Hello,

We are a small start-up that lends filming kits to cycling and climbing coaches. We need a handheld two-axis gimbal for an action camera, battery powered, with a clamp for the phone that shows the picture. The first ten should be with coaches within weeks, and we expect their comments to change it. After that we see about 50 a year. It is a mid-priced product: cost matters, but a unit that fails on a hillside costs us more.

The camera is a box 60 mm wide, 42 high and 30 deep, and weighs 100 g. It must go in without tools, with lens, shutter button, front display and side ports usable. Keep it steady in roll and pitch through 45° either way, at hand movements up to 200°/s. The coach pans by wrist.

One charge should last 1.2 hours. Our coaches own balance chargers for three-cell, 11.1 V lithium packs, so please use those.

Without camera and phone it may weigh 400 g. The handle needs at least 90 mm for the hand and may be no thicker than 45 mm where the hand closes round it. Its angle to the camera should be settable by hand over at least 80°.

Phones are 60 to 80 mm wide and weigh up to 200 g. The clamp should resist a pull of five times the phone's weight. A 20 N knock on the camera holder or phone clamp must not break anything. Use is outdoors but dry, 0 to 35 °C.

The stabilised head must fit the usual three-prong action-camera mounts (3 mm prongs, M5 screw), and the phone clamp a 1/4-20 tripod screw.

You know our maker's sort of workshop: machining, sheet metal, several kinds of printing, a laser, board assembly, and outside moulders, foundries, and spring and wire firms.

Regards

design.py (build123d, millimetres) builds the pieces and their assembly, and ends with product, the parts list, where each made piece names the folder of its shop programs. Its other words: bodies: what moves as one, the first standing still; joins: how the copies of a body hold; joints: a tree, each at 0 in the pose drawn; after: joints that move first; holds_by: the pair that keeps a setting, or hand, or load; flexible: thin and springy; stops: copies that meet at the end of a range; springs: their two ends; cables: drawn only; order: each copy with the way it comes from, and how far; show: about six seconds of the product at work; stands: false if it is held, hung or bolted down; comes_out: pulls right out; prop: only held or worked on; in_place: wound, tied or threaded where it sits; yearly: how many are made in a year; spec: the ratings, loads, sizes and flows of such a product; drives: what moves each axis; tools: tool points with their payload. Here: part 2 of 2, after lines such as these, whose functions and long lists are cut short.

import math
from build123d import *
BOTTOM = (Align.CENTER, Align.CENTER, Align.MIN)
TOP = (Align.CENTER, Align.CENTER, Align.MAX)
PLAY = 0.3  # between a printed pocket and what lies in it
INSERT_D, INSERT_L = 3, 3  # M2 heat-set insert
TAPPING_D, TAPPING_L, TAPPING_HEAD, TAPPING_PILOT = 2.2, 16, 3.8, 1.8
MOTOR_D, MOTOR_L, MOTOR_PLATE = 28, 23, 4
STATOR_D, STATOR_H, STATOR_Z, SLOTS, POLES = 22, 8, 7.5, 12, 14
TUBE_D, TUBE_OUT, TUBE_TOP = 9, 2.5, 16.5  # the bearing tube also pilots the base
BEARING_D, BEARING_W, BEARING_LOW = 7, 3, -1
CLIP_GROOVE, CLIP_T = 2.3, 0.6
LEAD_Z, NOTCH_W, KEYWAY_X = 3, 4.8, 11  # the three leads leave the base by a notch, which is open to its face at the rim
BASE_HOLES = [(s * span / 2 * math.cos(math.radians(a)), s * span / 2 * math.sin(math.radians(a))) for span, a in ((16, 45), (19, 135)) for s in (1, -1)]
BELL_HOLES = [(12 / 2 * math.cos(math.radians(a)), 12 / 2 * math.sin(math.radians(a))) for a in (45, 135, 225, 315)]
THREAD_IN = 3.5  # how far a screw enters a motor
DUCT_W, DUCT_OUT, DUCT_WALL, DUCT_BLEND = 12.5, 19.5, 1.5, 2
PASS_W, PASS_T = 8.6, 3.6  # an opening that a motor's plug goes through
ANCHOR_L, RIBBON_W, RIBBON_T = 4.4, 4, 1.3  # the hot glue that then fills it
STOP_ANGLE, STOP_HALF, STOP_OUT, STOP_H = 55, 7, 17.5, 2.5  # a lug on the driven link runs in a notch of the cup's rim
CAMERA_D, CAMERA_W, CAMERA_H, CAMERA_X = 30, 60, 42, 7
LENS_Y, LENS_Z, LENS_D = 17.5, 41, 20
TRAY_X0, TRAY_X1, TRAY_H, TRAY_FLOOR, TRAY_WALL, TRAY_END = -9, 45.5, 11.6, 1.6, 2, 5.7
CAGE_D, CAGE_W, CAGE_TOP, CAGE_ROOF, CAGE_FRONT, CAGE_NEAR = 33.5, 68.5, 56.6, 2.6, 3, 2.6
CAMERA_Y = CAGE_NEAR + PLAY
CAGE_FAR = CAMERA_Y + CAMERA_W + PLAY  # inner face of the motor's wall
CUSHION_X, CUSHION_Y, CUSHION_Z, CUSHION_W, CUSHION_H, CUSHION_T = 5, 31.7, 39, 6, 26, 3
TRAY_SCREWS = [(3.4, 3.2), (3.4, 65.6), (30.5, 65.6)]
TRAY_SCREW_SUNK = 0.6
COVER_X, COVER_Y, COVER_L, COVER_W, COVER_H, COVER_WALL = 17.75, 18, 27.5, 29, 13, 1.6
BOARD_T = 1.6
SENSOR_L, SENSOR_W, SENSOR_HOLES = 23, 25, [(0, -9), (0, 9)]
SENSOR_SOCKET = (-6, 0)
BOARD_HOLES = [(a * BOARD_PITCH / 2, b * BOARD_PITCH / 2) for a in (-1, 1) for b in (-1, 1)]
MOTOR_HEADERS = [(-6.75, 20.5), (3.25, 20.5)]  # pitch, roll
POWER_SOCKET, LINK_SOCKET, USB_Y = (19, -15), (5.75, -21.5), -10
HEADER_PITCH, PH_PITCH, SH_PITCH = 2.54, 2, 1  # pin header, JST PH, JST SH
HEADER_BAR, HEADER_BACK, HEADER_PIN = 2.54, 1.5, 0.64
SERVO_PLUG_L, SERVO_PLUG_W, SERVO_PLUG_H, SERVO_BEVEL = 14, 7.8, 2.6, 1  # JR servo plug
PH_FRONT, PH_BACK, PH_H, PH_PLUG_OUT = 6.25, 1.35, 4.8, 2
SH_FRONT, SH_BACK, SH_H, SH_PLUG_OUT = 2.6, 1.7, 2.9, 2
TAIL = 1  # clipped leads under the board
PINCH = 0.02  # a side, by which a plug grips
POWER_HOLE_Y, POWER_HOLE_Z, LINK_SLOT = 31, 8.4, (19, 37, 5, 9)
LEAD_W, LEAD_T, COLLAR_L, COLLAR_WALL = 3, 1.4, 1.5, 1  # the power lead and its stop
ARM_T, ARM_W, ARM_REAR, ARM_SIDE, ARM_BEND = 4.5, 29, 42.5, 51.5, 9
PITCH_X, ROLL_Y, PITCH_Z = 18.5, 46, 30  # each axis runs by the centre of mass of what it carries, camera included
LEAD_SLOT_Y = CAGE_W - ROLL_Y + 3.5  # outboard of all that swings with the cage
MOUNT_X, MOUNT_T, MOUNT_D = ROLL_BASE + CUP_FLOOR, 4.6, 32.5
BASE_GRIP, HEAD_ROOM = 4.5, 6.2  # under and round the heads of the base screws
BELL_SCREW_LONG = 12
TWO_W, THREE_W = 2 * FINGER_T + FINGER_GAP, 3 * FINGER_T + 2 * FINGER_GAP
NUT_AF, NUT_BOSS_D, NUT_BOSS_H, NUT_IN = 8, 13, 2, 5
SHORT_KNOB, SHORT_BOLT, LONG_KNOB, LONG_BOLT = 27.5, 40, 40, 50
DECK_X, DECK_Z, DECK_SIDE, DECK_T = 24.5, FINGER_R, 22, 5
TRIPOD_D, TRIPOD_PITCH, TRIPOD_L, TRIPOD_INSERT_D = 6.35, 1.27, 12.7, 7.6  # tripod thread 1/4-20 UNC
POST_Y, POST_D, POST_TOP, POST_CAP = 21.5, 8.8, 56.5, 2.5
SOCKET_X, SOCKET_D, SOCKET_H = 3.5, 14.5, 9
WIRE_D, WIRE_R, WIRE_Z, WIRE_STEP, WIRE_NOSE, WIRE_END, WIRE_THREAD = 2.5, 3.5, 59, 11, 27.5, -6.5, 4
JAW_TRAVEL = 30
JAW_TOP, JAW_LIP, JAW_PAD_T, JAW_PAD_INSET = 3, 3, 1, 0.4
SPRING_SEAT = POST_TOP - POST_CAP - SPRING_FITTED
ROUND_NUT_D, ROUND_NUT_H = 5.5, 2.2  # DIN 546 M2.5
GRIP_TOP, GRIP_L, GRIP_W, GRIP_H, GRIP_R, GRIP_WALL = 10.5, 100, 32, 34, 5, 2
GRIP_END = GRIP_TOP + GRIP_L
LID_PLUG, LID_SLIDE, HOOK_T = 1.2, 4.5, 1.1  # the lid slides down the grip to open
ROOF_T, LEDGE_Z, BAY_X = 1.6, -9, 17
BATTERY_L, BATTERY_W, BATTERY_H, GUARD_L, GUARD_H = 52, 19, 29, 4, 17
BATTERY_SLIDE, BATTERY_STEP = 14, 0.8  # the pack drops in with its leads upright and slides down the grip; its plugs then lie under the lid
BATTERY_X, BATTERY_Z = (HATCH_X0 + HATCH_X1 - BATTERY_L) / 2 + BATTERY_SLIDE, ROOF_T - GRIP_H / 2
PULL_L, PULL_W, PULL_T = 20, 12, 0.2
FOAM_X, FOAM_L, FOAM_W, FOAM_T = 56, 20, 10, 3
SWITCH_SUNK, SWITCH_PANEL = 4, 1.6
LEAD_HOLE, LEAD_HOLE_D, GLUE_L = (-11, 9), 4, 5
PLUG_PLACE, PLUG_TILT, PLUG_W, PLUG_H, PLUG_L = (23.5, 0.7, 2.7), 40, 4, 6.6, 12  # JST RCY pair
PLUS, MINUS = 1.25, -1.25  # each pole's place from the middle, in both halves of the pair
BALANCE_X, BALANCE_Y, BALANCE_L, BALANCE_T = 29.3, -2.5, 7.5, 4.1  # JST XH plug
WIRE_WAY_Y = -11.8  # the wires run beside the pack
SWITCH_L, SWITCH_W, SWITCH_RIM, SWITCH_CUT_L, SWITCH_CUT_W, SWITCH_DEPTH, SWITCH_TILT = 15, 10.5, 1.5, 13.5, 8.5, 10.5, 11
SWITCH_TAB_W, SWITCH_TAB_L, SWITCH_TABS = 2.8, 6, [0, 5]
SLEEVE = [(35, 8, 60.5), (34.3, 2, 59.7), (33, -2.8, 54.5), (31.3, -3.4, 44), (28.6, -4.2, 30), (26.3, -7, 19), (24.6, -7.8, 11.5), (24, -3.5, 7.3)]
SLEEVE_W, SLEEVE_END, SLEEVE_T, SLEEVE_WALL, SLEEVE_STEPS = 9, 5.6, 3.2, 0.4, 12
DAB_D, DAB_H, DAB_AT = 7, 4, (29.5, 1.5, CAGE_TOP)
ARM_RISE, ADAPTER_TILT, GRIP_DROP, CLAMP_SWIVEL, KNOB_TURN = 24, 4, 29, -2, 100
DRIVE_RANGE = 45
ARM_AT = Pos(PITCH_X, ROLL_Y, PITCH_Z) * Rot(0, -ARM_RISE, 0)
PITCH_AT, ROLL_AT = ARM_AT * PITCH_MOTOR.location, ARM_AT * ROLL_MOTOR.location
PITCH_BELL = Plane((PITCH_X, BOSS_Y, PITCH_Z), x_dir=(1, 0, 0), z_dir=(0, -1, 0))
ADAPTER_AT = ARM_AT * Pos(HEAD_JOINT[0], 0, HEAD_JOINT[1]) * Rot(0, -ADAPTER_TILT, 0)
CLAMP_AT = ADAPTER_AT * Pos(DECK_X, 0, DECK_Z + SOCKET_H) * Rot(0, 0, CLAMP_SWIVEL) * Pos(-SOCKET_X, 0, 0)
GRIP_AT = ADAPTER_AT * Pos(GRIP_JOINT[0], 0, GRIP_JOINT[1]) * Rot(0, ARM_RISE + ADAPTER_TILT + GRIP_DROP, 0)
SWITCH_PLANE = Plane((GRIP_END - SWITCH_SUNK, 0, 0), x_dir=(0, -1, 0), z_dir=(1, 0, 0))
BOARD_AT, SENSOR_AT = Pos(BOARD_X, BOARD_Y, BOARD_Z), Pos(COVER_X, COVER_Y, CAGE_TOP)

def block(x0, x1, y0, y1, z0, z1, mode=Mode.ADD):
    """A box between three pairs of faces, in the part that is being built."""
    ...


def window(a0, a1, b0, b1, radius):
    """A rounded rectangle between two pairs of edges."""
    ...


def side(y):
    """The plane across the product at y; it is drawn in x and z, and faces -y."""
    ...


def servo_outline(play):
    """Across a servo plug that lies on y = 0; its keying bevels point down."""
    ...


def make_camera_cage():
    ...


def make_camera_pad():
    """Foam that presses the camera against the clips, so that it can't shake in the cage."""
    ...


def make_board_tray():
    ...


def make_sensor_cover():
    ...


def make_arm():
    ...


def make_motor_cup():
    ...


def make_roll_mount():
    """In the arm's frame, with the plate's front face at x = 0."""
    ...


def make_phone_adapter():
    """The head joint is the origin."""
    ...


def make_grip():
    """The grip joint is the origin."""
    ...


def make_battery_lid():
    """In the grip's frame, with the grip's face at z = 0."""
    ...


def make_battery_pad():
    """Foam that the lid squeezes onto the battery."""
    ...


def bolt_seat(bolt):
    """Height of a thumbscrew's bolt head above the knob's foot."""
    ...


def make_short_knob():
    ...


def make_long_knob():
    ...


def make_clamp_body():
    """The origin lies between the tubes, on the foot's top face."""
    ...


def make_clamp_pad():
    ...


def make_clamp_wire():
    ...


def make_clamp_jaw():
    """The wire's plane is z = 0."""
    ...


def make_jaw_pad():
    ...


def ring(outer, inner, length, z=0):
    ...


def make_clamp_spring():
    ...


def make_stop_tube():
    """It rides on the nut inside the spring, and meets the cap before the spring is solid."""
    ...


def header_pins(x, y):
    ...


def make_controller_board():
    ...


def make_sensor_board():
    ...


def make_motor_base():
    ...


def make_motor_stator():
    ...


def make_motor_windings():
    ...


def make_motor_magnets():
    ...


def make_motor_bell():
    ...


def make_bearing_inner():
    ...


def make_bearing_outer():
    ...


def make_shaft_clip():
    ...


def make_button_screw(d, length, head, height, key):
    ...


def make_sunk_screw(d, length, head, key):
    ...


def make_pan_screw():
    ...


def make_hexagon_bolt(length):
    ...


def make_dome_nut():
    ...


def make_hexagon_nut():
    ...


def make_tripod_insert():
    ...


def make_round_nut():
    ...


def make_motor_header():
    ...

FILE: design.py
def make_motor_plug():
    start, rise = HEADER_BACK + HEADER_BAR, HEADER_BAR / 2
    with BuildPart() as plug:
        with BuildSketch(side(start)):
            add(servo_outline(0))
        extrude(amount=-SERVO_PLUG_L)
        for x, y in header_pins(0, 0):
            block(x - HEADER_PIN / 2 + PINCH, x + HEADER_PIN / 2 - PINCH, start, start + 6.5, rise - HEADER_PIN / 2, rise + HEADER_PIN / 2, Mode.SUBTRACT)
    return plug.part


def make_power_socket():
    with BuildPart() as socket:
        block(-2.95, 2.95, -PH_BACK, PH_FRONT, 0, PH_H)
        block(-2.4, 2.4, PH_FRONT - 4.8, PH_FRONT, 0.6, PH_H - 0.6, Mode.SUBTRACT)
        block(-0.6, 0.6, PH_FRONT - 4.8, PH_FRONT, 1, PH_H, Mode.SUBTRACT)  # keyway
        with Locations((-PH_PITCH / 2, 0), (PH_PITCH / 2, 0)):
            Box(0.5, 0.5, BOARD_T + TAIL, align=TOP)
    return socket.part


def make_power_plug():
    with BuildPart() as plug:
        block(-2.4 - PINCH, 2.4 + PINCH, PH_FRONT - 4.8, PH_FRONT, 0.6, PH_H - 0.6)
        block(-2.9, 2.9, PH_FRONT, PH_FRONT + PH_PLUG_OUT, 0.3, PH_H - 0.2)
        block(-0.5, 0.5, PH_FRONT - 4.5, PH_FRONT, 1, PH_H - 0.2)  # key
    return plug.part


def make_link_socket():
    with BuildPart() as socket:
        block(-3, 3, -SH_BACK, SH_FRONT, 0, SH_H)
        block(-2.5, 2.5, SH_FRONT - 3, SH_FRONT, 0.5, SH_H - 0.5, Mode.SUBTRACT)
        block(-1.5, 1.5, SH_FRONT - 3, SH_FRONT, 0.2, 1, Mode.SUBTRACT)  # keyway
    return socket.part


def make_link_plug():
    with BuildPart() as plug:
        block(-2.5 - PINCH, 2.5 + PINCH, SH_FRONT - 3, SH_FRONT, 0.5, SH_H - 0.5)
        block(-1.4, 1.4, SH_FRONT - 3, SH_FRONT, 0.3, 1)  # key
        block(-2.9, 2.9, SH_FRONT, SH_FRONT + SH_PLUG_OUT, 0.2, SH_H - 0.1)
    return plug.part


def make_battery_socket():
    """On the grip's lead."""
    with BuildPart() as socket:
        block(-PLUG_L, 0, -PLUG_W / 2, PLUG_W / 2, 0, PLUG_H)
        block(-6, 0, -1.3, 1.3, 0.7, PLUG_H - 0.7, Mode.SUBTRACT)
        block(-6, 0, 0, 1.7, 1.2, 2.2, Mode.SUBTRACT)  # keyway
    return socket.part


def make_battery_plug():
    with BuildPart() as plug:
        block(-6, PLUG_L - 4, -1.3 - PINCH, 1.3 + PINCH, 0.7, PLUG_H - 0.7)
        block(-6, 0, 0, 1.6, 1.3, 2.1)  # key
        block(0, 2, -PLUG_W / 2, PLUG_W / 2, 0, PLUG_H)
    return plug.part


def make_balance_plug():
    """JST XH, four poles, standing on its mouth."""
    with BuildPart() as plug:
        Box(BALANCE_T, 10.8, BALANCE_L, align=BOTTOM)
        for y in (-4, 4):
            block(BALANCE_T / 2, BALANCE_T / 2 + 0.9, y - 0.4, y + 0.4, 0, BALANCE_L - 1)
    return plug.part


def make_battery():
    with BuildPart() as cells:
        block(GUARD_L, BATTERY_L, -BATTERY_W / 2, BATTERY_W / 2, 0, BATTERY_H)
        fillet(cells.edges(), 1.5)
    return cells.part


def make_battery_guard():
    """The pack's protection board, taped across the cells' tabs."""
    with BuildPart() as guard:
        block(0, GUARD_L, 1 - BATTERY_W / 2, BATTERY_W / 2 - 1, 1, GUARD_H)
        fillet(guard.faces().sort_by(Axis.X)[0].edges(), 0.8)
    return guard.part


def make_battery_tab():
    """The free end of the tape round the pack, by which it is drawn back and lifted out.."""
    with BuildPart() as tab:
        with BuildSketch(Plane.XY.offset(BATTERY_H)):
            add(window(GUARD_L + 1.5, GUARD_L + PULL_L, -PULL_W / 2, PULL_W / 2, 2))
        extrude(amount=PULL_T)
    return tab.part


def make_switch_housing():
    with BuildPart() as housing:
        Box(SWITCH_L, SWITCH_W, SWITCH_RIM, align=BOTTOM)
        fillet(housing.edges().filter_by(Axis.Z), 1)
        chamfer(housing.faces().sort_by(Axis.Z)[-1].edges(), 0.5)
        Box(SWITCH_CUT_L - 0.3, SWITCH_CUT_W - 0.3, SWITCH_DEPTH, align=TOP)
        with BuildSketch(Plane.XZ):  # snap wedges
            end = SWITCH_CUT_L / 2 - 0.2
            Polygon((end, -0.8), (end + 0.75, -2.4), (end, -SWITCH_DEPTH * 0.65), align=None)
            mirror(about=Plane.YZ)
        extrude(amount=SWITCH_CUT_W * 0.22, both=True)
        with Locations((0, 0, -4)):  # well for the rocker
            Box(SWITCH_CUT_L - 2.3, SWITCH_CUT_W - 1.7, SWITCH_L, align=BOTTOM, mode=Mode.SUBTRACT)
        with Locations(Location((0, 0, SWITCH_RIM / 2), (90, 0, 0))):
            Cylinder(0.65, SWITCH_CUT_W - 0.8, mode=Mode.SUBTRACT)
        with Locations(*[(x, 0, -SWITCH_DEPTH) for x in SWITCH_TABS]):
            Box(0.8, SWITCH_TAB_W, SWITCH_TAB_L, align=TOP)
    return housing.part


def make_switch_rocker():
    """Level, about its pivot."""
    r, slope, top = SWITCH_CUT_L / 2 - 1.3, math.tan(math.radians(SWITCH_TILT)), SWITCH_RIM / 2 + 0.3
    with BuildPart() as rocker:
        with BuildSketch(Plane.XZ):
            Circle(r)
            Polygon((0, top), (-r, top + r * slope), (-r, -2), (r, -2), (r, top + r * slope), align=None, mode=Mode.INTERSECT)
        extrude(amount=SWITCH_CUT_W / 2 - 1, both=True)
        Cylinder(0.6, SWITCH_CUT_W - 0.9, rotation=(90, 0, 0))
    return rocker.part


def make_camera():
    """In the cage's frame."""
    top, back = TRAY_H + CAMERA_H, CAMERA_X + CAMERA_D
    with BuildPart() as camera:
        block(CAMERA_X, back, CAMERA_Y, CAMERA_Y + CAMERA_W, TRAY_H, top)
        fillet(camera.edges().filter_by(Axis.X), 1.5)
        fillet(camera.faces().sort_by(Axis.X)[0].edges(), 1)
        with BuildSketch(Plane.YZ.offset(back - 3.5)):  # seam of the battery door
            add(window(0, CAGE_W, 0, CAGE_TOP, 1))
            add(window(CAMERA_Y + PLAY, CAMERA_Y + CAMERA_W - PLAY, TRAY_H + PLAY, top - PLAY, 1.2), mode=Mode.SUBTRACT)
        extrude(amount=PLAY, mode=Mode.SUBTRACT)
        for y in (CAMERA_Y + 5, CAMERA_Y + CAMERA_W - 5):  # the door's ends
            block(back - 3.5, back, y - PLAY / 2, y + PLAY / 2, top - PLAY, top, Mode.SUBTRACT)
        with Locations((20, 50.5, top)):  # shutter button
            Cylinder(3.3, 0.6, align=TOP, mode=Mode.SUBTRACT)
        with Locations((20, 50.5, top + 0.2)):
            Cylinder(2.9, 1, align=TOP)
        with Locations((10.7, 42.5, top)):  # recording lamp
            Cylinder(1.3, 0.8, align=TOP, mode=Mode.SUBTRACT)
        with BuildSketch(Plane.YZ.offset(CAMERA_X)):  # display and mode button
            add(window(40, 56, 35, 48, 1))
            with Locations((48, 24)):
                Circle(4.5)
                Circle(3.8, mode=Mode.SUBTRACT)
        extrude(amount=0.5, mode=Mode.SUBTRACT)
    return camera.part


def make_camera_lens():
    with BuildPart() as lens:
        with BuildSketch(Plane.XZ):
            with BuildLine():
                Polyline((0, 10.5), (0, 0), (LENS_D / 2, 0), (LENS_D / 2, 8), (LENS_D / 2 - 1, 9), (7.5, 9), (7.5, 8))
                TangentArc((0, 10.5), (7.5, 8), tangent=(1, 0))
            make_face()
        revolve(axis=Axis.Z)
    return lens.part


def make_sleeve(hollow=True):
    """Braided sleeving, lying flat round the sensor's four wires."""
    run = Edge.make_spline([Vector(place) for place in SLEEVE])
    with BuildPart() as sleeve:
        for wall, mode in [(0, Mode.ADD)] + hollow * [(SLEEVE_WALL, Mode.SUBTRACT)]:
            for k in range(SLEEVE_STEPS + 1):
                place, heading = run @ (k / SLEEVE_STEPS), run % (k / SLEEVE_STEPS)
                width = SLEEVE_END + (SLEEVE_W - SLEEVE_END) * math.sin(math.pi * k / SLEEVE_STEPS)
                past = heading * wall * ((k == SLEEVE_STEPS) - (k == 0))
                with BuildSketch(Plane(place + past, x_dir=square_to(Vector(1, 0, 0), heading), z_dir=heading)):
                    SlotOverall(width - 2 * wall, SLEEVE_T - 2 * wall)
            loft(mode=mode)
    return sleeve.part


def make_glue_dab():
    """Hot glue at the cover's corner: it holds the sleeve on the near wall's top edge, and leaves the slit beside it free."""
    with BuildPart() as dab:
        with BuildSketch(Plane.XZ):
            Ellipse(DAB_D / 2, DAB_H)
            Rectangle(DAB_D, DAB_D, align=(Align.MIN, Align.MIN), mode=Mode.INTERSECT)
        revolve(axis=Axis.Z)
        block(-DAB_D, DAB_D, CAGE_NEAR - DAB_AT[1], DAB_D, 0, DAB_D, Mode.SUBTRACT)
        with Locations(Pos(DAB_AT).inverse()):
            add(make_sleeve(hollow=False), mode=Mode.SUBTRACT)
    return dab.part


def make_lead_collar():
    with BuildPart() as collar:
        with BuildSketch():
            SlotOverall(LEAD_W + 2 * COLLAR_WALL, LEAD_T + 2 * COLLAR_WALL)
            SlotOverall(LEAD_W, LEAD_T, mode=Mode.SUBTRACT)
        extrude(amount=COLLAR_L)
    return collar.part


def make_glue_plug():
    """Hot glue that anchors the power lead in the grip's top."""
    with BuildPart() as plug:
        with BuildSketch():
            Circle(LEAD_HOLE_D / 2 - 0.03)
            SlotOverall(LEAD_W, LEAD_T, rotation=90, mode=Mode.SUBTRACT)
        extrude(amount=GLUE_L)
    return plug.part


def make_lead_anchor():
    """Hot glue that holds a motor's lead in an opening, clear of its edges."""
    with BuildPart() as anchor:
        with BuildSketch():
            RectangleRounded(PASS_W - 0.06, PASS_T - 0.06, 0.8)
            SlotOverall(RIBBON_W, RIBBON_T, mode=Mode.SUBTRACT)
        extrude(amount=ANCHOR_L)
    return anchor.part


def headings(places):
    """The direction of a smooth line at each of its places."""
    chords = [b - a for a, b in zip(places, places[1:])]
    return [chords[0].normalized(), *((a.normalized() * b.length + b.normalized() * a.length).normalized() for a, b in zip(chords, chords[1:])), chords[-1].normalized()]


def square_to(vector, heading):
    return (vector - heading * vector.dot(heading)).normalized()


def across(frame, y, x=0, z=0):
    """The place at y on a finger joint's axis, with its z pointing outward."""
    return frame * Plane((x, y, z), x_dir=(1, 0, 0), z_dir=(0, math.copysign(1, y), 0)).location


FLIP = Rot(180, 0, 0)
ON_BOARD = BOARD_AT * Pos(0, 0, BOARD_T)
HEADER_AT = [ON_BOARD * Pos(x, y) for x, y in MOTOR_HEADERS]
POWER_AT = ON_BOARD * Pos(*POWER_SOCKET)
LINK_AT = [ON_BOARD * Pos(*LINK_SOCKET) * Rot(0, 0, 180), SENSOR_AT * Pos(*SENSOR_SOCKET, BOARD_T) * Rot(0, 0, -90)]
SHORT_AT, LONG_AT = across(ADAPTER_AT, THREE_W / 2) * Rot(0, 0, KNOB_TURN), across(GRIP_AT, -THREE_W / 2)
SWITCH_AT, PLUG_AT = GRIP_AT * SWITCH_PLANE.location, GRIP_AT * Pos(PLUG_PLACE) * Rot(PLUG_TILT, 0, 90) * Pos(0, 0, -PLUG_H / 2)
PACK_AT, BALANCE_AT = GRIP_AT * Pos(BATTERY_X, 0, BATTERY_Z), GRIP_AT * Pos(BALANCE_X, BALANCE_Y, BATTERY_Z + BATTERY_STEP)
MOTORS = [ROLL_AT, PITCH_AT]
ANCHOR_AT = [*[at * Pos(0, 0, LEAD_Z) * Plane.YZ.offset(DUCT_OUT - ANCHOR_L).location for at in MOTORS], ARM_AT * Pos(0, LEAD_SLOT_Y) * Plane.YZ.offset(ARM_REAR).location * Rot(0, 0, 90)]
BELL_AT = [ROLL_AT, PITCH_BELL.location * Pos(0, 0, -MOTOR_L)]  # each bell turns with the link that it drives
BEARING_Z = [BEARING_LOW, TUBE_TOP - BEARING_W]


def spot(frame, x=0, y=0, z=0):
    return list((frame * Pos(x, y, z)).position)


def way(frame, x, y, z):
    return list((frame * Pos(x, y, z)).position - frame.position)


def lead(d, finishes, route, first, last):
    """Cores that lie side by side along a route of (body, frame, place[, heading]); first and last are the steps from core to core at its two ends."""
    places = [Vector(spot(frame, *place)) for body, frame, place, *heading in route]
    ways = [Vector(way(row[1], *row[3])).normalized() if len(row) > 3 else heading for row, heading in zip(route, headings(places))]
    first, last = Vector(way(route[0][1], *first)), Vector(way(route[-1][1], *last))
    sides = [first.normalized()]
    for before, heading in zip(ways, ways[1:]):
        bend = before.cross(heading)
        sides.append(sides[-1].rotate(Axis((0, 0, 0), bend), before.get_angle(heading)) if bend.length > 1e-6 else sides[-1])
    twist, end = sides[-1].get_signed_angle(last, ways[-1]), len(route) - 1
    sides = [s.rotate(Axis((0, 0, 0), heading), twist * min(max((k - 1) / max(end - 2, 1), 0), 1)) for k, (s, heading) in enumerate(zip(sides, ways))]
    steps = [s * (first.length if k == 0 else last.length if k == end else 1.05 * d) for k, s in enumerate(sides)]
    return [{"d": d, "finish": finish, "through": [[row[0], list(place + step * (n - (len(finishes) - 1) / 2)), list(heading)] for row, place, step, heading in zip(route, places, steps, ways)]} for n, finish in enumerate(finishes)]


if __name__ == "__main__":
    cup, base, stator, windings, magnets, bell = make_motor_cup(), make_motor_base(), make_motor_stator(), make_motor_windings(), make_motor_magnets(), make_motor_bell()
    inner, outer, clip, insert = make_bearing_inner(), make_bearing_outer(), make_shaft_clip(), ring(INSERT_D, 2, INSERT_L, -INSERT_L)
    base_screw, roll_screw, pitch_screw = make_button_screw(3, 8, 5.7, 1.65, 2), make_sunk_screw(3, 8, 6.72, 2), make_sunk_screw(3, BELL_SCREW_LONG, 6.72, 2)
    cover_screw, tray_screw, board_screw = make_sunk_screw(2, 8, 4.48, 1.3), make_sunk_screw(TAPPING_D, TAPPING_L, TAPPING_HEAD, 1.3), make_pan_screw()
    round_nut, spring, stop_tube, anchor = make_round_nut(), make_clamp_spring(), make_stop_tube(), make_lead_anchor()
    header, motor_plug, link_socket, link_plug = make_motor_header(), make_motor_plug(), make_link_socket(), make_link_plug()
    assembly = Compound(children=[
        GRIP_AT * make_grip(),  # Grip-1
        GRIP_AT * Pos(0, 0, GRIP_H / 2) * make_battery_lid(),  # Battery lid-1
        GRIP_AT * Pos(FOAM_X, 0, GRIP_H / 2 - LID_PLUG - FOAM_T) * make_battery_pad(),  # Battery pad-1
        PACK_AT * make_battery(),  # Battery-1
        PACK_AT * make_battery_guard(),  # Battery guard-1
        PACK_AT * make_battery_tab(),  # Battery tab-1
        PLUG_AT * make_battery_socket(),  # Battery socket-1
        PLUG_AT * make_battery_plug(),  # Battery plug-1
        BALANCE_AT * make_balance_plug(),  # Balance plug-1
        GRIP_AT * Plane.YZ.offset(BAY_X - GLUE_L).location * Pos(*LEAD_HOLE) * make_glue_plug(),  # Glue plug-1
        SWITCH_AT * make_switch_housing(),  # Switch housing-1
        SWITCH_AT * Pos(0, 0, SWITCH_RIM / 2) * Rot(0, -SWITCH_TILT, 0) * make_switch_rocker(),  # Switch rocker-1
        LONG_AT * make_long_knob(),  # Long knob-1
        LONG_AT * Pos(0, 0, bolt_seat(LONG_BOLT)) * make_hexagon_bolt(LONG_BOLT),  # Long bolt-1
        across(GRIP_AT, THREE_W / 2) * make_hexagon_nut(),  # Nut-1
        ADAPTER_AT * make_phone_adapter(),  # Phone adapter-1
        SHORT_AT * make_short_knob(),  # Short knob-1
        SHORT_AT * Pos(0, 0, bolt_seat(SHORT_BOLT)) * make_hexagon_bolt(SHORT_BOLT),  # Short bolt-1
        across(ADAPTER_AT, -THREE_W / 2) * make_dome_nut(),  # Dome nut-1
        CLAMP_AT * make_clamp_body(),  # Clamp body-1
        CLAMP_AT * Pos(SOCKET_X, 0) * make_tripod_insert(),  # Tripod insert-1
        ADAPTER_AT * Pos(DECK_X, 0, DECK_Z - DECK_T) * FLIP * make_button_screw(TRIPOD_D, TRIPOD_L, 11.1, 3.35, 4),  # Tripod screw-1
        CLAMP_AT * make_clamp_pad(),  # Clamp pad-1
        CLAMP_AT * make_clamp_wire(),  # Clamp wire-1
        CLAMP_AT * Pos(0, 0, WIRE_Z) * make_clamp_jaw(),  # Clamp jaw-1
        CLAMP_AT * Pos(0, 0, WIRE_Z - JAW_LIP - JAW_PAD_T) * make_jaw_pad(),  # Jaw pad-1
        *[CLAMP_AT * Pos(0, y, SPRING_SEAT) * spring for y in (-POST_Y, POST_Y)],  # Clamp spring
        *[CLAMP_AT * Pos(0, y, SPRING_SEAT) * stop_tube for y in (-POST_Y, POST_Y)],  # Stop tube
        *[CLAMP_AT * Pos(0, y, SPRING_SEAT - ROUND_NUT_H) * round_nut for y in (-POST_Y, POST_Y)],  # Round nut
        ARM_AT * Pos(MOUNT_X, 0) * make_roll_mount(),  # Roll mount-1
        *[at * cup for at in MOTORS],  # Motor cup
        *[at * base for at in MOTORS],  # Motor base
        *[at * stator for at in MOTORS],  # Motor stator
        *[at * windings for at in MOTORS],  # Motor windings
        *[at * magnets for at in BELL_AT],  # Motor magnets
        *[at * bell for at in BELL_AT],  # Motor bell
        *[at * Pos(0, 0, z) * outer for at in MOTORS for z in BEARING_Z],  # Bearing outer
        *[at * Pos(0, 0, z) * inner for at in BELL_AT for z in BEARING_Z],  # Bearing inner
        *[at * Pos(0, 0, BEARING_LOW - CLIP_T) * clip for at in BELL_AT],  # Shaft clip
        *[at * Pos(x, y, -BASE_GRIP) * FLIP * base_screw for at in MOTORS for x, y in BASE_HOLES],  # Base screw
        *[BELL_AT[0] * Pos(x, y, MOTOR_L + ARM_T) * roll_screw for x, y in BELL_HOLES],  # Roll screw
        *[BELL_AT[1] * Pos(x, y, MOTOR_L + BELL_SCREW_LONG - THREAD_IN) * pitch_screw for x, y in BELL_HOLES],  # Pitch screw
        ARM_AT * make_arm(),  # Arm-1
        *[at * anchor for at in ANCHOR_AT],  # Lead anchor
        make_camera_cage(),  # Camera cage-1
        Plane.YZ.offset(CUSHION_X).location * Pos(CUSHION_Y, CUSHION_Z) * make_camera_pad(),  # Camera pad-1
        make_board_tray(),  # Board tray-1
        *[Pos(x, y, TRAY_SCREW_SUNK) * FLIP * tray_screw for x, y in TRAY_SCREWS],  # Tray screw
        BOARD_AT * make_controller_board(),  # Controller board-1
        *[BOARD_AT * Pos(x, y) * insert for x, y in BOARD_HOLES],  # Insert
        *[ON_BOARD * Pos(x, y) * board_screw for x, y in BOARD_HOLES],  # Board screw
        *[at * header for at in HEADER_AT],  # Motor header
        *[at * motor_plug for at in HEADER_AT],  # Motor plug
        POWER_AT * make_power_socket(),  # Power socket-1
        POWER_AT * make_power_plug(),  # Power plug-1
        Plane.YZ.offset(TRAY_X1 - TRAY_WALL - COLLAR_L).location * Pos(POWER_HOLE_Y, POWER_HOLE_Z) * make_lead_collar(),  # Lead collar-1
        *[at * link_socket for at in LINK_AT],  # Sensor socket
        *[at * link_plug for at in LINK_AT],  # Sensor plug
        SENSOR_AT * make_sensor_board(),  # Sensor board-1
        SENSOR_AT * make_sensor_cover(),  # Sensor cover-1
        *[SENSOR_AT * Pos(x, y, BOARD_T) * FLIP * insert for x, y in SENSOR_HOLES],  # Insert
        *[SENSOR_AT * Pos(x, y, -CAGE_ROOF) * FLIP * cover_screw for x, y in SENSOR_HOLES],  # Cover screw
        make_sleeve(),  # Sleeve-1
        Pos(DAB_AT) * make_glue_dab(),  # Glue dab-1
        make_camera(),  # Camera-1
        Pos(CAMERA_X, LENS_Y, LENS_Z) * Rot(0, -90, 0) * make_camera_lens(),  # Camera lens-1
    ])

HERE = Pos()
RED, BLACK, MOTOR_CORES = "red plastic", "black plastic", ["orange plastic", "red plastic", "brown plastic"]
PLUG_END = HEADER_BACK + HEADER_BAR + SERVO_PLUG_L
TAB_MIDDLE = GRIP_END - SWITCH_SUNK - SWITCH_DEPTH - SWITCH_TAB_L / 2


def in_grip(*rows):
    return [("grip", GRIP_AT, *row) for row in rows]


def on_arm(*rows):
    return [("arm", ARM_AT, *row) for row in rows]


def out_of_motor(body, at):
    """From the links under the windings, out through the base's notch and the cup's window."""
    return [(body, at, (7, 0, STATOR_Z - 2.8), (1, 0, -0.4)), (body, at, (DUCT_OUT, 0, LEAD_Z), (1, 0, 0))]


def into_motor_plug(at):
    return [("cage", at, (0, PLUG_END + 6.5, HEADER_BAR / 2), (0, -1, 0)), ("cage", at, (0, PLUG_END, HEADER_BAR / 2), (0, -1, 0))]


def core(finish, rows):
    return {"d": 1.2, "finish": finish, "through": [[body, spot(frame, *place), way(frame, *heading)] for body, frame, place, heading in rows]}


def out_of_socket(pole):
    return "grip", PLUG_AT, (-PLUG_L, 0, PLUG_H / 2 + pole), (-1, 0, 0)


ABOVE, BELOW = (0, 0, 1), (0, 0, -1)
UP, DOWN = (-1, 0, 0), (1, 0, 0)  # along the grip
GUARD_X, GUARD_Z = BATTERY_X + GUARD_L / 2, BATTERY_Z + GUARD_H
battery_lead = lead(1.4, [BLACK, RED], [
    *in_grip(((GUARD_X, 5, GUARD_Z), ABOVE), ((GUARD_X - 1.5, 7, 8), (-0.6, 0.5, 0.7)), ((28.5, 10.2, 10.8), UP)), ("grip", PLUG_AT, (PLUG_L - 4, 0, PLUG_H / 2), (-1, 0, 0))], (0, -1.5, 0), (0, 0, PLUS - MINUS))
balance_lead = lead(0.9, [BLACK, "yellow plastic", "blue plastic", RED], [
    *in_grip(((GUARD_X, BALANCE_Y, GUARD_Z), ABOVE), ((GUARD_X, BALANCE_Y, 8), ABOVE), (((GUARD_X + BALANCE_X) / 2, BALANCE_Y, 12), UP), ((BALANCE_X, BALANCE_Y, 8), BELOW)),
    ("grip", BALANCE_AT, (0, 0, BALANCE_L), BELOW)], (0, 1.2, 0), (0, 2.5, 0))
SPLIT = (BAY_X + 10, WIRE_WAY_Y)  # where the pair parts in the bay
power_lead = lead(1.2, [BLACK, RED], [
    *in_grip(((*SPLIT, LEAD_HOLE[1]), UP), ((BAY_X, *LEAD_HOLE), UP), ((GRIP_TOP, *LEAD_HOLE), UP)),
    ("grip", HERE, (110.5, 28, 70.5), (-0.2, -1, -0.6)), ("grip", HERE, (108.5, 23, 57)), ("grip", HERE, (105, 27, 29)), ("grip", HERE, (100, 23, 7)), ("cage", HERE, (88, 12, 2)), ("cage", HERE, (69, 5.5, 2)),
    ("cage", HERE, (54, 10, 3), (-0.7, 0.7, 0.1)), ("cage", HERE, (50.4, 24, 7.6), (0, 1, 0.1)),
    ("cage", HERE, (TRAY_X1 - TRAY_WALL, POWER_HOLE_Y, POWER_HOLE_Z), (-1, 0, 0)), ("cage", POWER_AT, (0, PH_FRONT + PH_PLUG_OUT, PH_H / 2), (0, -1, 0))], (0, 0, 1.5), (PH_PITCH, 0, 0))

supply_wires = [  # their loops pay out 35 mm, so that the socket comes out through the hatch
    core(RED, [out_of_socket(PLUS), *in_grip(
        ((28, -12.6, -6.7), DOWN), ((77, WIRE_WAY_Y, -8), DOWN), ((80.7, WIRE_WAY_Y, -4.3), ABOVE), ((77, WIRE_WAY_Y, -0.6), UP), ((63, WIRE_WAY_Y, -0.6), UP), ((59.3, WIRE_WAY_Y, 3.1), ABOVE),
        ((63, WIRE_WAY_Y, 6.8), DOWN), ((78, WIRE_WAY_Y, 5), (1, 0, -0.3)), ((TAB_MIDDLE - 5, WIRE_WAY_Y, 1), (1, 0, -0.3)), ((TAB_MIDDLE, -SWITCH_TABS[1] - 0.4, 0), (0, 1, 0)))]),
    core(RED, in_grip(((TAB_MIDDLE, -SWITCH_TABS[0], SWITCH_TAB_W / 2), ABOVE), ((TAB_MIDDLE, -6, 9), (0, -1, 0.2)), ((TAB_MIDDLE - 6, WIRE_WAY_Y, LEAD_HOLE[1] + 0.75), UP), ((*SPLIT, LEAD_HOLE[1] + 0.75), UP))),
    core(BLACK, [out_of_socket(MINUS), *in_grip(((28, -11, -8.2), DOWN), ((48, -11, -6.4), DOWN), ((55.3, WIRE_WAY_Y, 1), ABOVE), ((48, WIRE_WAY_Y, LEAD_HOLE[1] - 0.75), UP), ((*SPLIT, LEAD_HOLE[1] - 0.75), UP))])]
roll_loop = lead(1.2, MOTOR_CORES, [  # 41 mm hang between the two anchors, and reach to either roll stop
    *out_of_motor("roll mount", ROLL_AT), ("roll mount", ARM_AT, (67, 26.5, -7.5), BELOW),
    *on_arm(((60.5, LEAD_SLOT_Y, -14.5), (-1, 0, 0)), ((54, LEAD_SLOT_Y, -7.5), ABOVE), ((ARM_REAR + ARM_T, LEAD_SLOT_Y, 0), (-1, 0, 0)))], (0, 1.3, 0), (0, 0, 1.3))
roll_run = lead(1.2, MOTOR_CORES, [  # ahead of the arm it stays outboard of the tray
    *on_arm(((ARM_REAR, LEAD_SLOT_Y, 0), (-1, 0, 0)), ((31, 27.5, -5), (-1, 0.3, -0.7)), ((21, 33, -14), (-1, 0.8, -0.8)), ((15, 46, -21), (-0.2, 1, -0.3)), ((6, 57, -24), (-1, 0, 0))),
    *into_motor_plug(HEADER_AT[1])], (0, 0, 1.3), (HEADER_PITCH, 0, 0))
roll_lead = [{**loop, "through": loop["through"] + run["through"]} for loop, run in zip(roll_loop, roll_run)]
pitch_lead = lead(1.2, MOTOR_CORES, [
    *out_of_motor("arm", PITCH_AT),
    *on_arm(((26.5, 46.5, -8), (0, 0, -1)), ((22.5, 53, -18.5), (-0.6, 1, -0.3)), ((17, 65, -15), (-0.2, 1, 0.8)), ((24, 76, -6), (1, 0.3, 0.3)), ((36, 74, -10), (0.4, -0.3, -1)), ((28, 70, -21), (-1, -0.2, -0.5)), ((4, 64, -29), (-1, -0.6, 0))),
    *into_motor_plug(HEADER_AT[0])], (0, 1.3, 0), (HEADER_PITCH, 0, 0))
sensor_lead = lead(0.8, [BLACK, "yellow plastic", "white plastic", RED], [
    ("cage", LINK_AT[1], (0, SH_FRONT + SH_PLUG_OUT, SH_H / 2), (0, 1, 0)), ("cage", HERE, (COVER_X + COVER_L / 2 - 1.5, COVER_Y, 63.5), (1, 0, 0)), ("cage", HERE, (35, 13.3, 61.8), (0.1, -1, -0.3)),
    *[("cage", HERE, place) for place in SLEEVE], ("cage", LINK_AT[0], (0, SH_FRONT + SH_PLUG_OUT, SH_H / 2), (0, -1, 0))], (SH_PITCH, 0, 0), (SH_PITCH, 0, 0))

MOTOR = "brushless gimbal motor 2208, 12 slots, 14 poles, 114 KV, 23 ohm, 6 to 14 V, hardened steel shaft"
SWITCH = "miniature on-off rocker switch KCD11, 1-pole, 3 A"
PACK = "lithium polymer pack 3S, 11.1 V, 610 mAh, with balance lead and protection board (3 A cut-out, deep discharge, thermistor)"
HOT_GLUE = {"bought": "hot-melt glue, EVA resin", "material": "resin", "finish": "white plastic"}
CAMERA = "action camera 60 x 42 x 30"
PRINTED, SINTERED = {"material": "ABS", "finish": "black plastic"}, {"material": "PA12", "finish": "black plastic"}


def copies(name, *numbers):
    return [f"{name}-{n}" for n in numbers]


def tapped(places, d, pitch, z0, z1):
    return [{"male": False, "d": d, "pitch": pitch, "from": [x, y, z0], "to": [x, y, z1]} for x, y in places]


def motor_fixed(n):
    return [f"Motor base-{n}", f"Motor stator-{n}", f"Motor windings-{n}", *copies("Bearing outer", 2 * n - 1, 2 * n)]


def motor_turning(n):
    return [f"Motor bell-{n}", f"Motor magnets-{n}", f"Shaft clip-{n}", *copies("Bearing inner", 2 * n - 1, 2 * n)]


def put(names, frame, heading, travel):
    return {"put": names, "from": way(frame, *heading), "travel": travel}


product = {
    "name": "Handheld two-axis camera gimbal",
    "yearly": 50,
    "pieces": {
        "Grip": {"folder": "grip", **PRINTED},
        "Battery lid": {"folder": "battery_lid", **PRINTED},
        "Phone adapter": {"folder": "phone_adapter", **SINTERED},  # its short fingers point two ways, and filament would split at their roots when they are squeezed
        "Roll mount": {"folder": "roll_mount", **SINTERED},  # it bends both ways, and filament would split between its layers
        "Motor cup": {"folder": "motor_cup", **PRINTED},
        "Arm": {"folder": "arm", **PRINTED},
        "Camera cage": {"folder": "camera_cage", **PRINTED},
        "Board tray": {"folder": "board_tray", **PRINTED},
        "Sensor cover": {"folder": "sensor_cover", **PRINTED},
        "Long knob": {"folder": "long_knob", **SINTERED},
        "Short knob": {"folder": "short_knob", **SINTERED},
        "Clamp body": {"folder": "clamp_body", **SINTERED},
        "Clamp jaw": {"folder": "clamp_jaw", **SINTERED},
        "Clamp wire": {"folder": "clamp_wire", "material": "stainless steel 304", "finish": "stainless steel", "threads": [{"male": True, "d": WIRE_D, "pitch": 0.45, "from": [0, y, WIRE_END], "to": [0, y, WIRE_END + WIRE_THREAD]} for y in (-POST_Y, POST_Y)]},
        "Clamp spring": {"folder": "clamp_spring", "material": "spring steel", "finish": "steel"},
        "Stop tube": {"folder": "stop_tube", "material": "brass C260", "finish": "brass"},
        "Clamp pad": {"folder": "clamp_pad", "material": "rubber", "finish": "black rubber"},
        "Jaw pad": {"folder": "jaw_pad", "material": "rubber", "finish": "black rubber"},
        "Battery pad": {"folder": "battery_pad", "material": "foam", "finish": "dark grey foam"},
        "Camera pad": {"folder": "camera_pad", "material": "foam", "finish": "dark grey foam"},
        # The boards' blue is their solder mask
        "Controller board": {"folder": "controller_board", "material": "FR4", "finish": "#1c5fb0 plastic"},
        "Sensor board": {"folder": "sensor_board", "material": "FR4", "finish": "#1c5fb0 plastic"},
        "Motor base": {"bought": MOTOR, "material": "aluminium 6061-T6", "finish": "black anodised", "grams": 6.5, "threads": tapped(BASE_HOLES, 3, 0.5, 0, MOTOR_PLATE)},
        "Motor stator": {"bought": MOTOR, "material": "electrical steel M400-50A", "finish": "steel", "grams": 8.5},
        "Motor windings": {"bought": MOTOR, "material": "copper", "finish": "copper", "grams": 5.5},
        "Motor magnets": {"bought": MOTOR, "material": "steel and neodymium", "finish": "steel", "grams": 10.5},
        "Motor bell": {"bought": MOTOR, "material": "aluminium and steel", "finish": "black anodised", "grams": 7, "threads": tapped(BELL_HOLES, 3, 0.5, MOTOR_L, MOTOR_L - MOTOR_PLATE)},
        "Bearing outer": {"bought": MOTOR, "material": "bearing steel 100Cr6", "finish": "steel", "grams": 0.3},
        "Bearing inner": {"bought": MOTOR, "material": "bearing steel 100Cr6", "finish": "steel", "grams": 0.15},
        "Shaft clip": {"bought": MOTOR, "material": "spring steel", "finish": "blackened steel", "grams": 0.1},
        "Battery": {"bought": PACK, "material": "lithium polymer", "finish": "blue plastic", "grams": 53},
        "Battery guard": {"bought": PACK, "material": "FR4", "finish": "yellow plastic", "grams": 3},
        "Battery tab": {"bought": PACK, "material": "PET", "finish": "yellow plastic", "grams": 0.1, "flexible": True},
        "Battery plug": {"bought": "JST RCY plug, 2-pole, 3 A", "material": "PA6", "finish": RED, "grams": 0.4},
        "Battery socket": {"bought": "JST RCY receptacle, 2-pole, 3 A", "material": "PA6", "finish": RED, "grams": 0.4},
        "Balance plug": {"bought": "JST XH plug, 4-pole, 3 A", "material": "PA6", "finish": "white plastic", "grams": 0.5},
        "Switch housing": {"bought": SWITCH, "material": "pa66", "finish": BLACK, "grams": 1.4},
        "Switch rocker": {"bought": SWITCH, "material": "pa66", "finish": BLACK, "grams": 0.5},
        "Motor header": {"bought": "pin header 1x3, 2.54 mm pitch, angled, 3 A", "material": "PBT and brass", "finish": BLACK, "grams": 0.2},
        "Motor plug": {"bought": "servo plug, 3-pole, 2.54 mm pitch, 3 A", "material": "PA6", "finish": BLACK, "grams": 0.5},
        "Power socket": {"bought": "JST PH socket S2B-PH-K, 2-pole, 2 A", "material": "PA6", "finish": "white plastic", "grams": 0.2},
        "Power plug": {"bought": "JST PH plug PHR-2, 2-pole, 2 A", "material": "PA6", "finish": "white plastic", "grams": 0.2},
        "Sensor socket": {"bought": "JST SH socket SM04B-SRSS-TB, 4-pole, 1 A", "material": "PA6", "finish": "white plastic", "grams": 0.1},
        "Sensor plug": {"bought": "JST SH plug SHR-04V-S, 4-pole, 1 A", "material": "PA6", "finish": "white plastic", "grams": 0.1},
        "Sleeve": {"bought": "braided cable sleeve 6 mm", "material": "PET", "finish": BLACK, "grams": 0.4, "flexible": True},
        "Glue dab": {**HOT_GLUE, "grams": 0.06},
        "Glue plug": {**HOT_GLUE, "grams": 0.05},
        "Lead anchor": {**HOT_GLUE, "finish": BLACK, "grams": 0.1},
        "Lead collar": {"bought": "glue-lined heat-shrink sleeve, 4:1", "material": "HDPE", "finish": BLACK, "grams": 0.02, "flexible": True},
        "Camera": {"bought": CAMERA, "material": "PC-ABS", "finish": "silver paint", "grams": 92, "prop": True},
        "Camera lens": {"bought": CAMERA, "material": "glass", "finish": BLACK, "grams": 8, "prop": True},
        "Long bolt": {"bought": f"ISO4017 M5x{LONG_BOLT}", "finish": "blackened steel"},
        "Short bolt": {"bought": f"ISO4017 M5x{SHORT_BOLT}", "finish": "blackened steel"},
        "Nut": {"bought": "ISO4032 M5"},
        "Dome nut": {"bought": "DIN1587 M5", "finish": "chrome"},
        "Round nut": {"bought": "slotted round nut DIN 546 M2.5", "material": "brass C360", "finish": "brass", "grams": 0.3, "threads": tapped([(0, 0)], WIRE_D, 0.45, 0, ROUND_NUT_H)},
        "Tripod insert": {"bought": "flanged, knurled brass heat-set insert 1/4-20 UNC, 9 long", "material": "brass C360", "finish": "brass", "grams": 1.2, "threads": tapped([(0, 0)], TRIPOD_D, TRIPOD_PITCH, -SOCKET_H, 0)},
        "Tripod screw": {"bought": "button head socket screw 1/4-20 UNC x 1/2", "material": "stainless steel 304", "finish": "stainless steel", "grams": 4, "threads": [{"male": True, "d": TRIPOD_D, "pitch": TRIPOD_PITCH, "from": [0, 0, 0], "to": [0, 0, -TRIPOD_L]}]},
        # The motors' screws and the tripod screw have a nylon locking patch, since liquid threadlocker cracks ABS
        "Base screw": {"bought": "ISO7380 M3x8", "finish": "stainless steel"},
        "Roll screw": {"bought": "ISO10642 M3x8", "finish": "stainless steel"},
        "Pitch screw": {"bought": f"ISO10642 M3x{BELL_SCREW_LONG}", "finish": "stainless steel"},
        "Cover screw": {"bought": "ISO10642 M2x8"},
        "Board screw": {"bought": "ISO7045 M2x5"},
        "Tray screw": {"bought": "countersunk thread-forming screw 2.2 x 16", "material": "steel", "finish": "blackened steel", "grams": 0.4, "threads": [{"male": True, "d": TAPPING_D, "pitch": -0.8, "from": [0, 0, -1], "to": [0, 0, -TAPPING_L]}]},
        "Insert": {"bought": "INSERT M2x3"},
    },
    "bodies": {
        "grip": ["Grip-1"],
        "rocker": ["Switch rocker-1"],
        "grip thumbscrew": ["Long knob-1", "Long bolt-1"],
        "adapter": ["Phone adapter-1", "Dome nut-1", "Clamp body-1", "Tripod insert-1", "Tripod screw-1", "Clamp pad-1", *copies("Clamp spring", 1, 2)],
        "head thumbscrew": ["Short knob-1", "Short bolt-1"],
        "jaw": ["Clamp wire-1", "Clamp jaw-1", "Jaw pad-1", *copies("Round nut", 1, 2), *copies("Stop tube", 1, 2)],
        "roll mount": ["Roll mount-1", "Motor cup-1", "Lead anchor-1", *motor_fixed(1), *copies("Base screw", 1, 2, 3, 4)],
        "arm": ["Arm-1", *motor_turning(1), *copies("Roll screw", 1, 2, 3, 4), "Motor cup-2", *copies("Lead anchor", 2, 3), *motor_fixed(2), *copies("Base screw", 5, 6, 7, 8)],
        "cage": ["Camera cage-1", *motor_turning(2), *copies("Pitch screw", 1, 2, 3, 4), "Board tray-1", *copies("Tray screw", 1, 2, 3), "Controller board-1", *copies("Insert", *range(1, 7)), *copies("Board screw", 1, 2, 3, 4),
                 *[f"{name}-{n}" for name in ("Motor header", "Motor plug", "Sensor socket", "Sensor plug", "Cover screw") for n in (1, 2)], "Power socket-1", "Power plug-1", "Lead collar-1", "Camera pad-1", "Sensor board-1", "Sensor cover-1", "Sleeve-1", "Glue dab-1", "Camera-1", "Camera lens-1"],
    },
    "joins": [
        ["Battery lid-1", "Grip-1", "snap"], ["Battery pad-1", "Battery lid-1", "glue"], ["Battery tab-1", "Battery-1", "glue"], ["Switch housing-1", "Grip-1", "snap"], ["Battery plug-1", "Battery socket-1", "press"],
        ["Nut-1", "Grip-1", "glue"], ["Dome nut-1", "Phone adapter-1", "glue"], ["Long bolt-1", "Long knob-1", "glue"], ["Short bolt-1", "Short knob-1", "glue"],
        ["Tripod insert-1", "Clamp body-1", "press"], ["Clamp pad-1", "Clamp body-1", "glue"], ["Clamp jaw-1", "Clamp wire-1", "glue"], ["Jaw pad-1", "Clamp jaw-1", "glue"],
        *[[f"Insert-{n}", "Board tray-1" if n < 5 else "Sensor cover-1", "press"] for n in range(1, 7)],
        *[[name, "Controller board-1", "solder"] for name in ("Motor header-1", "Motor header-2", "Power socket-1", "Sensor socket-1")], ["Sensor socket-2", "Sensor board-1", "solder"],
        *[[f"Motor plug-{n}", f"Motor header-{n}", "press"] for n in (1, 2)], *[[f"Sensor plug-{n}", f"Sensor socket-{n}", "press"] for n in (1, 2)], ["Power plug-1", "Power socket-1", "press"],
        ["Glue dab-1", "Camera cage-1", "glue"], ["Sleeve-1", "Glue dab-1", "glue"], ["Glue plug-1", "Grip-1", "glue"], ["Camera pad-1", "Camera cage-1", "glue"], ["Camera-1", "Camera cage-1", "snap"],
        *[[f"Lead anchor-{n}", name, "glue"] for n, name in enumerate(("Motor cup-1", "Motor cup-2", "Arm-1"), 1)],
        *[[f"{name}-{n}", "Clamp wire-1", "glue"] for name in ("Round nut", "Stop tube") for n in (1, 2)],  # threadlocker
    ],
    "joints": [
        {"name": "switch", "type": "hinge", "on": "grip", "moves": "rocker", "at": spot(SWITCH_AT, z=SWITCH_RIM / 2), "axis": way(SWITCH_AT, 0, 1, 0), "range": [0, 2 * SWITCH_TILT], "holds_by": ["Switch rocker-1", "Switch housing-1"]},
        {"name": "grip thumbscrew", "type": "screw", "on": "grip", "moves": "grip thumbscrew", "at": spot(LONG_AT), "axis": [0, 1, 0], "pitch": 0.8, "range": [-360 * (NUT_IN + 1) / 0.8, 0], "comes_out": True},
        {"name": "grip tilt", "type": "hinge", "on": "grip", "moves": "adapter", "at": spot(GRIP_AT), "axis": [0, 1, 0], "range": [-64, 49], "after": {"grip thumbscrew": -360, "head thumbscrew": -360, "head tilt": 20}, "holds_by": ["Long knob-1", "Grip-1"]},
        {"name": "head thumbscrew", "type": "screw", "on": "adapter", "moves": "head thumbscrew", "at": spot(SHORT_AT), "axis": [0, -1, 0], "pitch": 0.8, "range": [-360 * (NUT_IN + 1) / 0.8, 0], "comes_out": True},
        {"name": "head tilt", "type": "hinge", "on": "adapter", "moves": "roll mount", "at": spot(ADAPTER_AT), "axis": [0, 1, 0], "range": [-13, 84], "after": {"head thumbscrew": -360}, "holds_by": ["Short knob-1", "Phone adapter-1"]},
        {"name": "jaw", "type": "slide", "on": "adapter", "moves": "jaw", "at": spot(CLAMP_AT), "axis": way(CLAMP_AT, *ABOVE), "range": [0, JAW_TRAVEL]},
        {"name": "roll", "type": "hinge", "on": "roll mount", "moves": "arm", "at": spot(ROLL_AT, z=MOTOR_L / 2), "axis": way(ARM_AT, 1, 0, 0), "range": [-DRIVE_RANGE, DRIVE_RANGE]},
        {"name": "pitch", "type": "hinge", "on": "arm", "moves": "cage", "at": spot(PITCH_AT, z=MOTOR_L / 2), "axis": [0, 1, 0], "range": [-DRIVE_RANGE - ARM_RISE, DRIVE_RANGE - ARM_RISE]},
    ],
    "stops": [{"joint": "jaw", "at": 0, "between": ["Clamp wire-1", "Clamp body-1"]}, {"joint": "jaw", "at": JAW_TRAVEL, "between": ["Stop tube-1", "Clamp body-1"]},
              *[{"joint": "roll", "at": at, "between": ["Arm-1", "Motor cup-1"]} for at in (-STOP_ANGLE, STOP_ANGLE)],
              *[{"joint": "pitch", "at": at - ARM_RISE, "between": ["Camera cage-1", "Motor cup-2"]} for at in (-STOP_ANGLE, STOP_ANGLE)]],
    "springs": [{"copy": f"Clamp spring-{n}", "from": ["adapter", spot(CLAMP_AT, 0, y, POST_TOP - POST_CAP)], "to": ["jaw", spot(CLAMP_AT, 0, y, SPRING_SEAT)]} for n, y in ((1, -POST_Y), (2, POST_Y))],
    # Direct drive at 114 KV: 0.073 N m for each A of a phase. Space-vector modulation gives a phase 6.4 V of the 11.1, so 0.56 A in 11.5 ohm: 0.04 N m, or 0.033 at 80 C
    # Level, roll holds 0.003 N m and pitch under 0.001; 0.009 more brings roll to full speed in 0.1 s. The rated torque costs 1.3 W, which warms a motor in its cup by 35 K
    "drives": [{"joint": joint, "by": [f"Motor stator-{n}", f"Motor magnets-{n}"], "rated": 0.02, "peak": 0.04, "speed": 200, "brake": False} for n, joint in ((1, "roll"), (2, "pitch"))],
    "tools": [{"on": "Camera cage-1", "at": [CAMERA_X + CAMERA_D / 2, CAMERA_Y + CAMERA_W / 2, TRAY_H + CAMERA_H / 2], "payload_kg": 0.1}],
    # Rails: 11.1 V, 1.1 A at most, from the battery and its protection board by the RCY plug and the rocker switch, which cuts both drives, to J1 and the 2 A fuse F1 of the controller;
    #   5 V, 40 mA, from U2 on the controller; 3.3 V, 4 mA, from U2 on the sensor board
    # Pitch motor: 0.56 A a phase from the half bridges Q1 to Q6, by J2 and the pitch lead
    # Roll motor: 0.56 A a phase from the half bridges Q7 to Q12, by J3 and the roll lead
    # Gyro and accelerometer: 5 V, ground, SCL and SDA from the microcontroller U1, by J4 and the sensor lead
    # The microcontroller reads the battery by the divider R2, R3, so that it can stop the motors when the pack is low
    "cables": [*battery_lead, *balance_lead, *supply_wires, *power_lead, *roll_lead, *pitch_lead, *sensor_lead],
    "order": [
        # Every plug goes onto the bare board, in the open; the sensor's and the power plug are first passed through their openings in the tray, which lies beside the head on the leads
        {"group": "controller", "steps": [
            {"put": ["Controller board-1"]},
            put(["Motor header-1", "Motor header-2", "Power socket-1", "Sensor socket-1"], HERE, ABOVE, 10),
            put(copies("Motor plug", 1, 2), HERE, (0, 1, 0), 20),
            put(["Sensor plug-1"], HERE, (0, -1, 0), 15),
            {"put": ["Power plug-1"], "path": [[0, 5, 0], [0, 0, 15]]}]},
        {"group": "tray", "steps": [
            {"put": ["Board tray-1"]},
            put(copies("Insert", 1, 2, 3, 4), HERE, ABOVE, 15),
            put(["@controller"], HERE, ABOVE, 15),
            put(copies("Board screw", 1, 2, 3, 4), HERE, ABOVE, 15),
            {"put": ["Lead collar-1"], "in_place": "threaded"}]},  # it is shrunk on the lead beforehand
        {"group": "sensor", "steps": [{"put": ["Sensor board-1"]}, put(["Sensor socket-2"], HERE, ABOVE, 10), {"put": ["Sensor plug-2"], "path": [[3.3, 0, 0], [0, 0, 10]]}]},
        {"group": "cover", "steps": [{"put": ["Sensor cover-1"]}, put(copies("Insert", 5, 6), HERE, BELOW, 10), put(["@sensor"], HERE, BELOW, 15)]},
        {"group": "cage", "steps": [
            {"put": ["Camera cage-1"]},
            put(["@cover"], HERE, ABOVE, 10),
            put(copies("Cover screw", 1, 2), HERE, BELOW, 50),
            put([*motor_fixed(2), *motor_turning(2)], HERE, (0, 1, 0), 10),
            put(copies("Pitch screw", 1, 2, 3, 4), HERE, (0, -1, 0), 15),
            put(["Motor cup-2"], HERE, (0, 1, 0), 30),
            {"put": ["Lead anchor-2"], "in_place": "poured"},
            put(["@tray"], HERE, BELOW, 15),
            put(copies("Tray screw", 1, 2, 3), HERE, BELOW, 20),
            put(["Camera pad-1"], HERE, (1, 0, 0), 45),
            put(["Camera-1", "Camera lens-1"], HERE, (1, 0, 0), 50),  # in use it goes in last, with the cage turned to a stop
            {"put": ["Sleeve-1"], "in_place": "threaded"},
            {"put": ["Glue dab-1"], "in_place": "poured"}]},
        {"group": "head", "steps": [
            {"put": ["Arm-1"]},
            put([*motor_fixed(1), *motor_turning(1)], ROLL_AT, BELOW, 10),
            put(copies("Roll screw", 1, 2, 3, 4), ROLL_AT, ABOVE, 12),
            put(["Motor cup-1"], ROLL_AT, BELOW, 30),
            put(["Roll mount-1"], ROLL_AT, BELOW, 10),
            put(copies("Base screw", 1, 2, 3, 4), ROLL_AT, BELOW, 25),
            {"put": copies("Lead anchor", 1, 3), "in_place": "poured"},
            put(["@cage"], HERE, (0, -1, 0), 100),
            put(copies("Base screw", 5, 6, 7, 8), PITCH_AT, BELOW, 12)]},
        {"put": ["Grip-1"]},
        put(["Switch housing-1", "Switch rocker-1"], SWITCH_AT, ABOVE, 25),
        {"put": ["Glue plug-1"], "in_place": "poured"},  # round the power lead, which comes from the head
        # The pack's plugs stay outside the hatch on their leads until it is seated
        {"put": ["Battery-1", "Battery guard-1", "Battery tab-1"], "path": [way(GRIP_AT, 0, 0, BATTERY_STEP + 0.2), way(GRIP_AT, -BATTERY_SLIDE, 0, 0), way(GRIP_AT, 0, 0, 40)]},
        {"group": "battery lead", "steps": [{"put": ["Battery socket-1"]}, put(["Battery plug-1"], PLUG_AT, (1, 0, 0), 10)]},
        {"put": ["@battery lead"], "path": [way(GRIP_AT, 0, 1, 0), way(GRIP_AT, 0, 0, 28)]},
        put(["Balance plug-1"], GRIP_AT, ABOVE, 35),
        {"group": "lid", "steps": [{"put": ["Battery lid-1"]}, put(["Battery pad-1"], GRIP_AT, BELOW, 15)]},
        {"put": ["@lid"], "path": [way(GRIP_AT, LID_SLIDE, 0, 0), way(GRIP_AT, 0, 0, 15)]},
        put(["Nut-1"], HERE, (0, 1, 0), 10),
        {"group": "phone clamp", "steps": [
            {"put": ["Clamp body-1"]},
            put(["Tripod insert-1"], CLAMP_AT, ABOVE, 12),
            put(["Clamp pad-1"], CLAMP_AT, ABOVE, 10),
            {"group": "jaw", "steps": [{"put": ["Clamp wire-1"]}, put(["Clamp jaw-1"], CLAMP_AT, (-1, 0, 0), 25), put(["Jaw pad-1"], CLAMP_AT, BELOW, 10)]},
            put(["@jaw"], CLAMP_AT, ABOVE, 70),
            put(copies("Clamp spring", 1, 2), CLAMP_AT, BELOW, 70),
            put(copies("Stop tube", 1, 2), CLAMP_AT, BELOW, 35),
            put(copies("Round nut", 1, 2), CLAMP_AT, BELOW, 10)]},
        {"group": "adapter", "steps": [
            {"put": ["Phone adapter-1"]},
            put(["Dome nut-1"], HERE, (0, -1, 0), 10),
            put(["@phone clamp"], CLAMP_AT, ABOVE, 20),
            put(["Tripod screw-1"], CLAMP_AT, BELOW, 20)]},
        put(["@adapter"], GRIP_AT, UP, 25),
        {"group": "long thumbscrew", "steps": [{"put": ["Long knob-1"]}, put(["Long bolt-1"], LONG_AT, ABOVE, 60)]},
        put(["@long thumbscrew"], LONG_AT, ABOVE, 30),
        put(["@head"], ARM_AT, (-1, 0, 0), 30),
        {"group": "short thumbscrew", "steps": [{"put": ["Short knob-1"]}, put(["Short bolt-1"], SHORT_AT, ABOVE, 55)]},
        put(["@short thumbscrew"], SHORT_AT, ABOVE, 30),
    ],
    "show": [
        {"move": {"switch": 2 * SWITCH_TILT, "head thumbscrew": -360}, "seconds": 0.6},
        {"move": {"head tilt": 35, "pitch": -35}, "seconds": 1.4},
        {"move": {"head thumbscrew": 0, "roll": 35}, "seconds": 1},
        {"move": {"roll": -35, "jaw": JAW_TRAVEL}, "seconds": 1.4},
        {"move": {"roll": 0, "jaw": 0, "pitch": -65}, "seconds": 1},
        {"move": {"pitch": 10}, "seconds": 1.2},
        {"move": {"pitch": -35}, "seconds": 0.8},
    ],
    "stands": False,
    # The loads are a knock on the camera or the phone clamp, at which the finger joints slip
    "spec": {"grams": 350, "volts": 11.1, "watts": 4.5, "run_hours": 1.2, "loads": [
        {"on": "Camera cage-1", "newtons": 20, "way": [0, 0, -1], "at": [PITCH_X, CAGE_FAR, CAGE_TOP]},
        {"on": "Clamp body-1", "newtons": 20, "way": way(CLAMP_AT, -1, 0, 0), "at": spot(CLAMP_AT, 0, POST_Y, POST_TOP)}]},
}
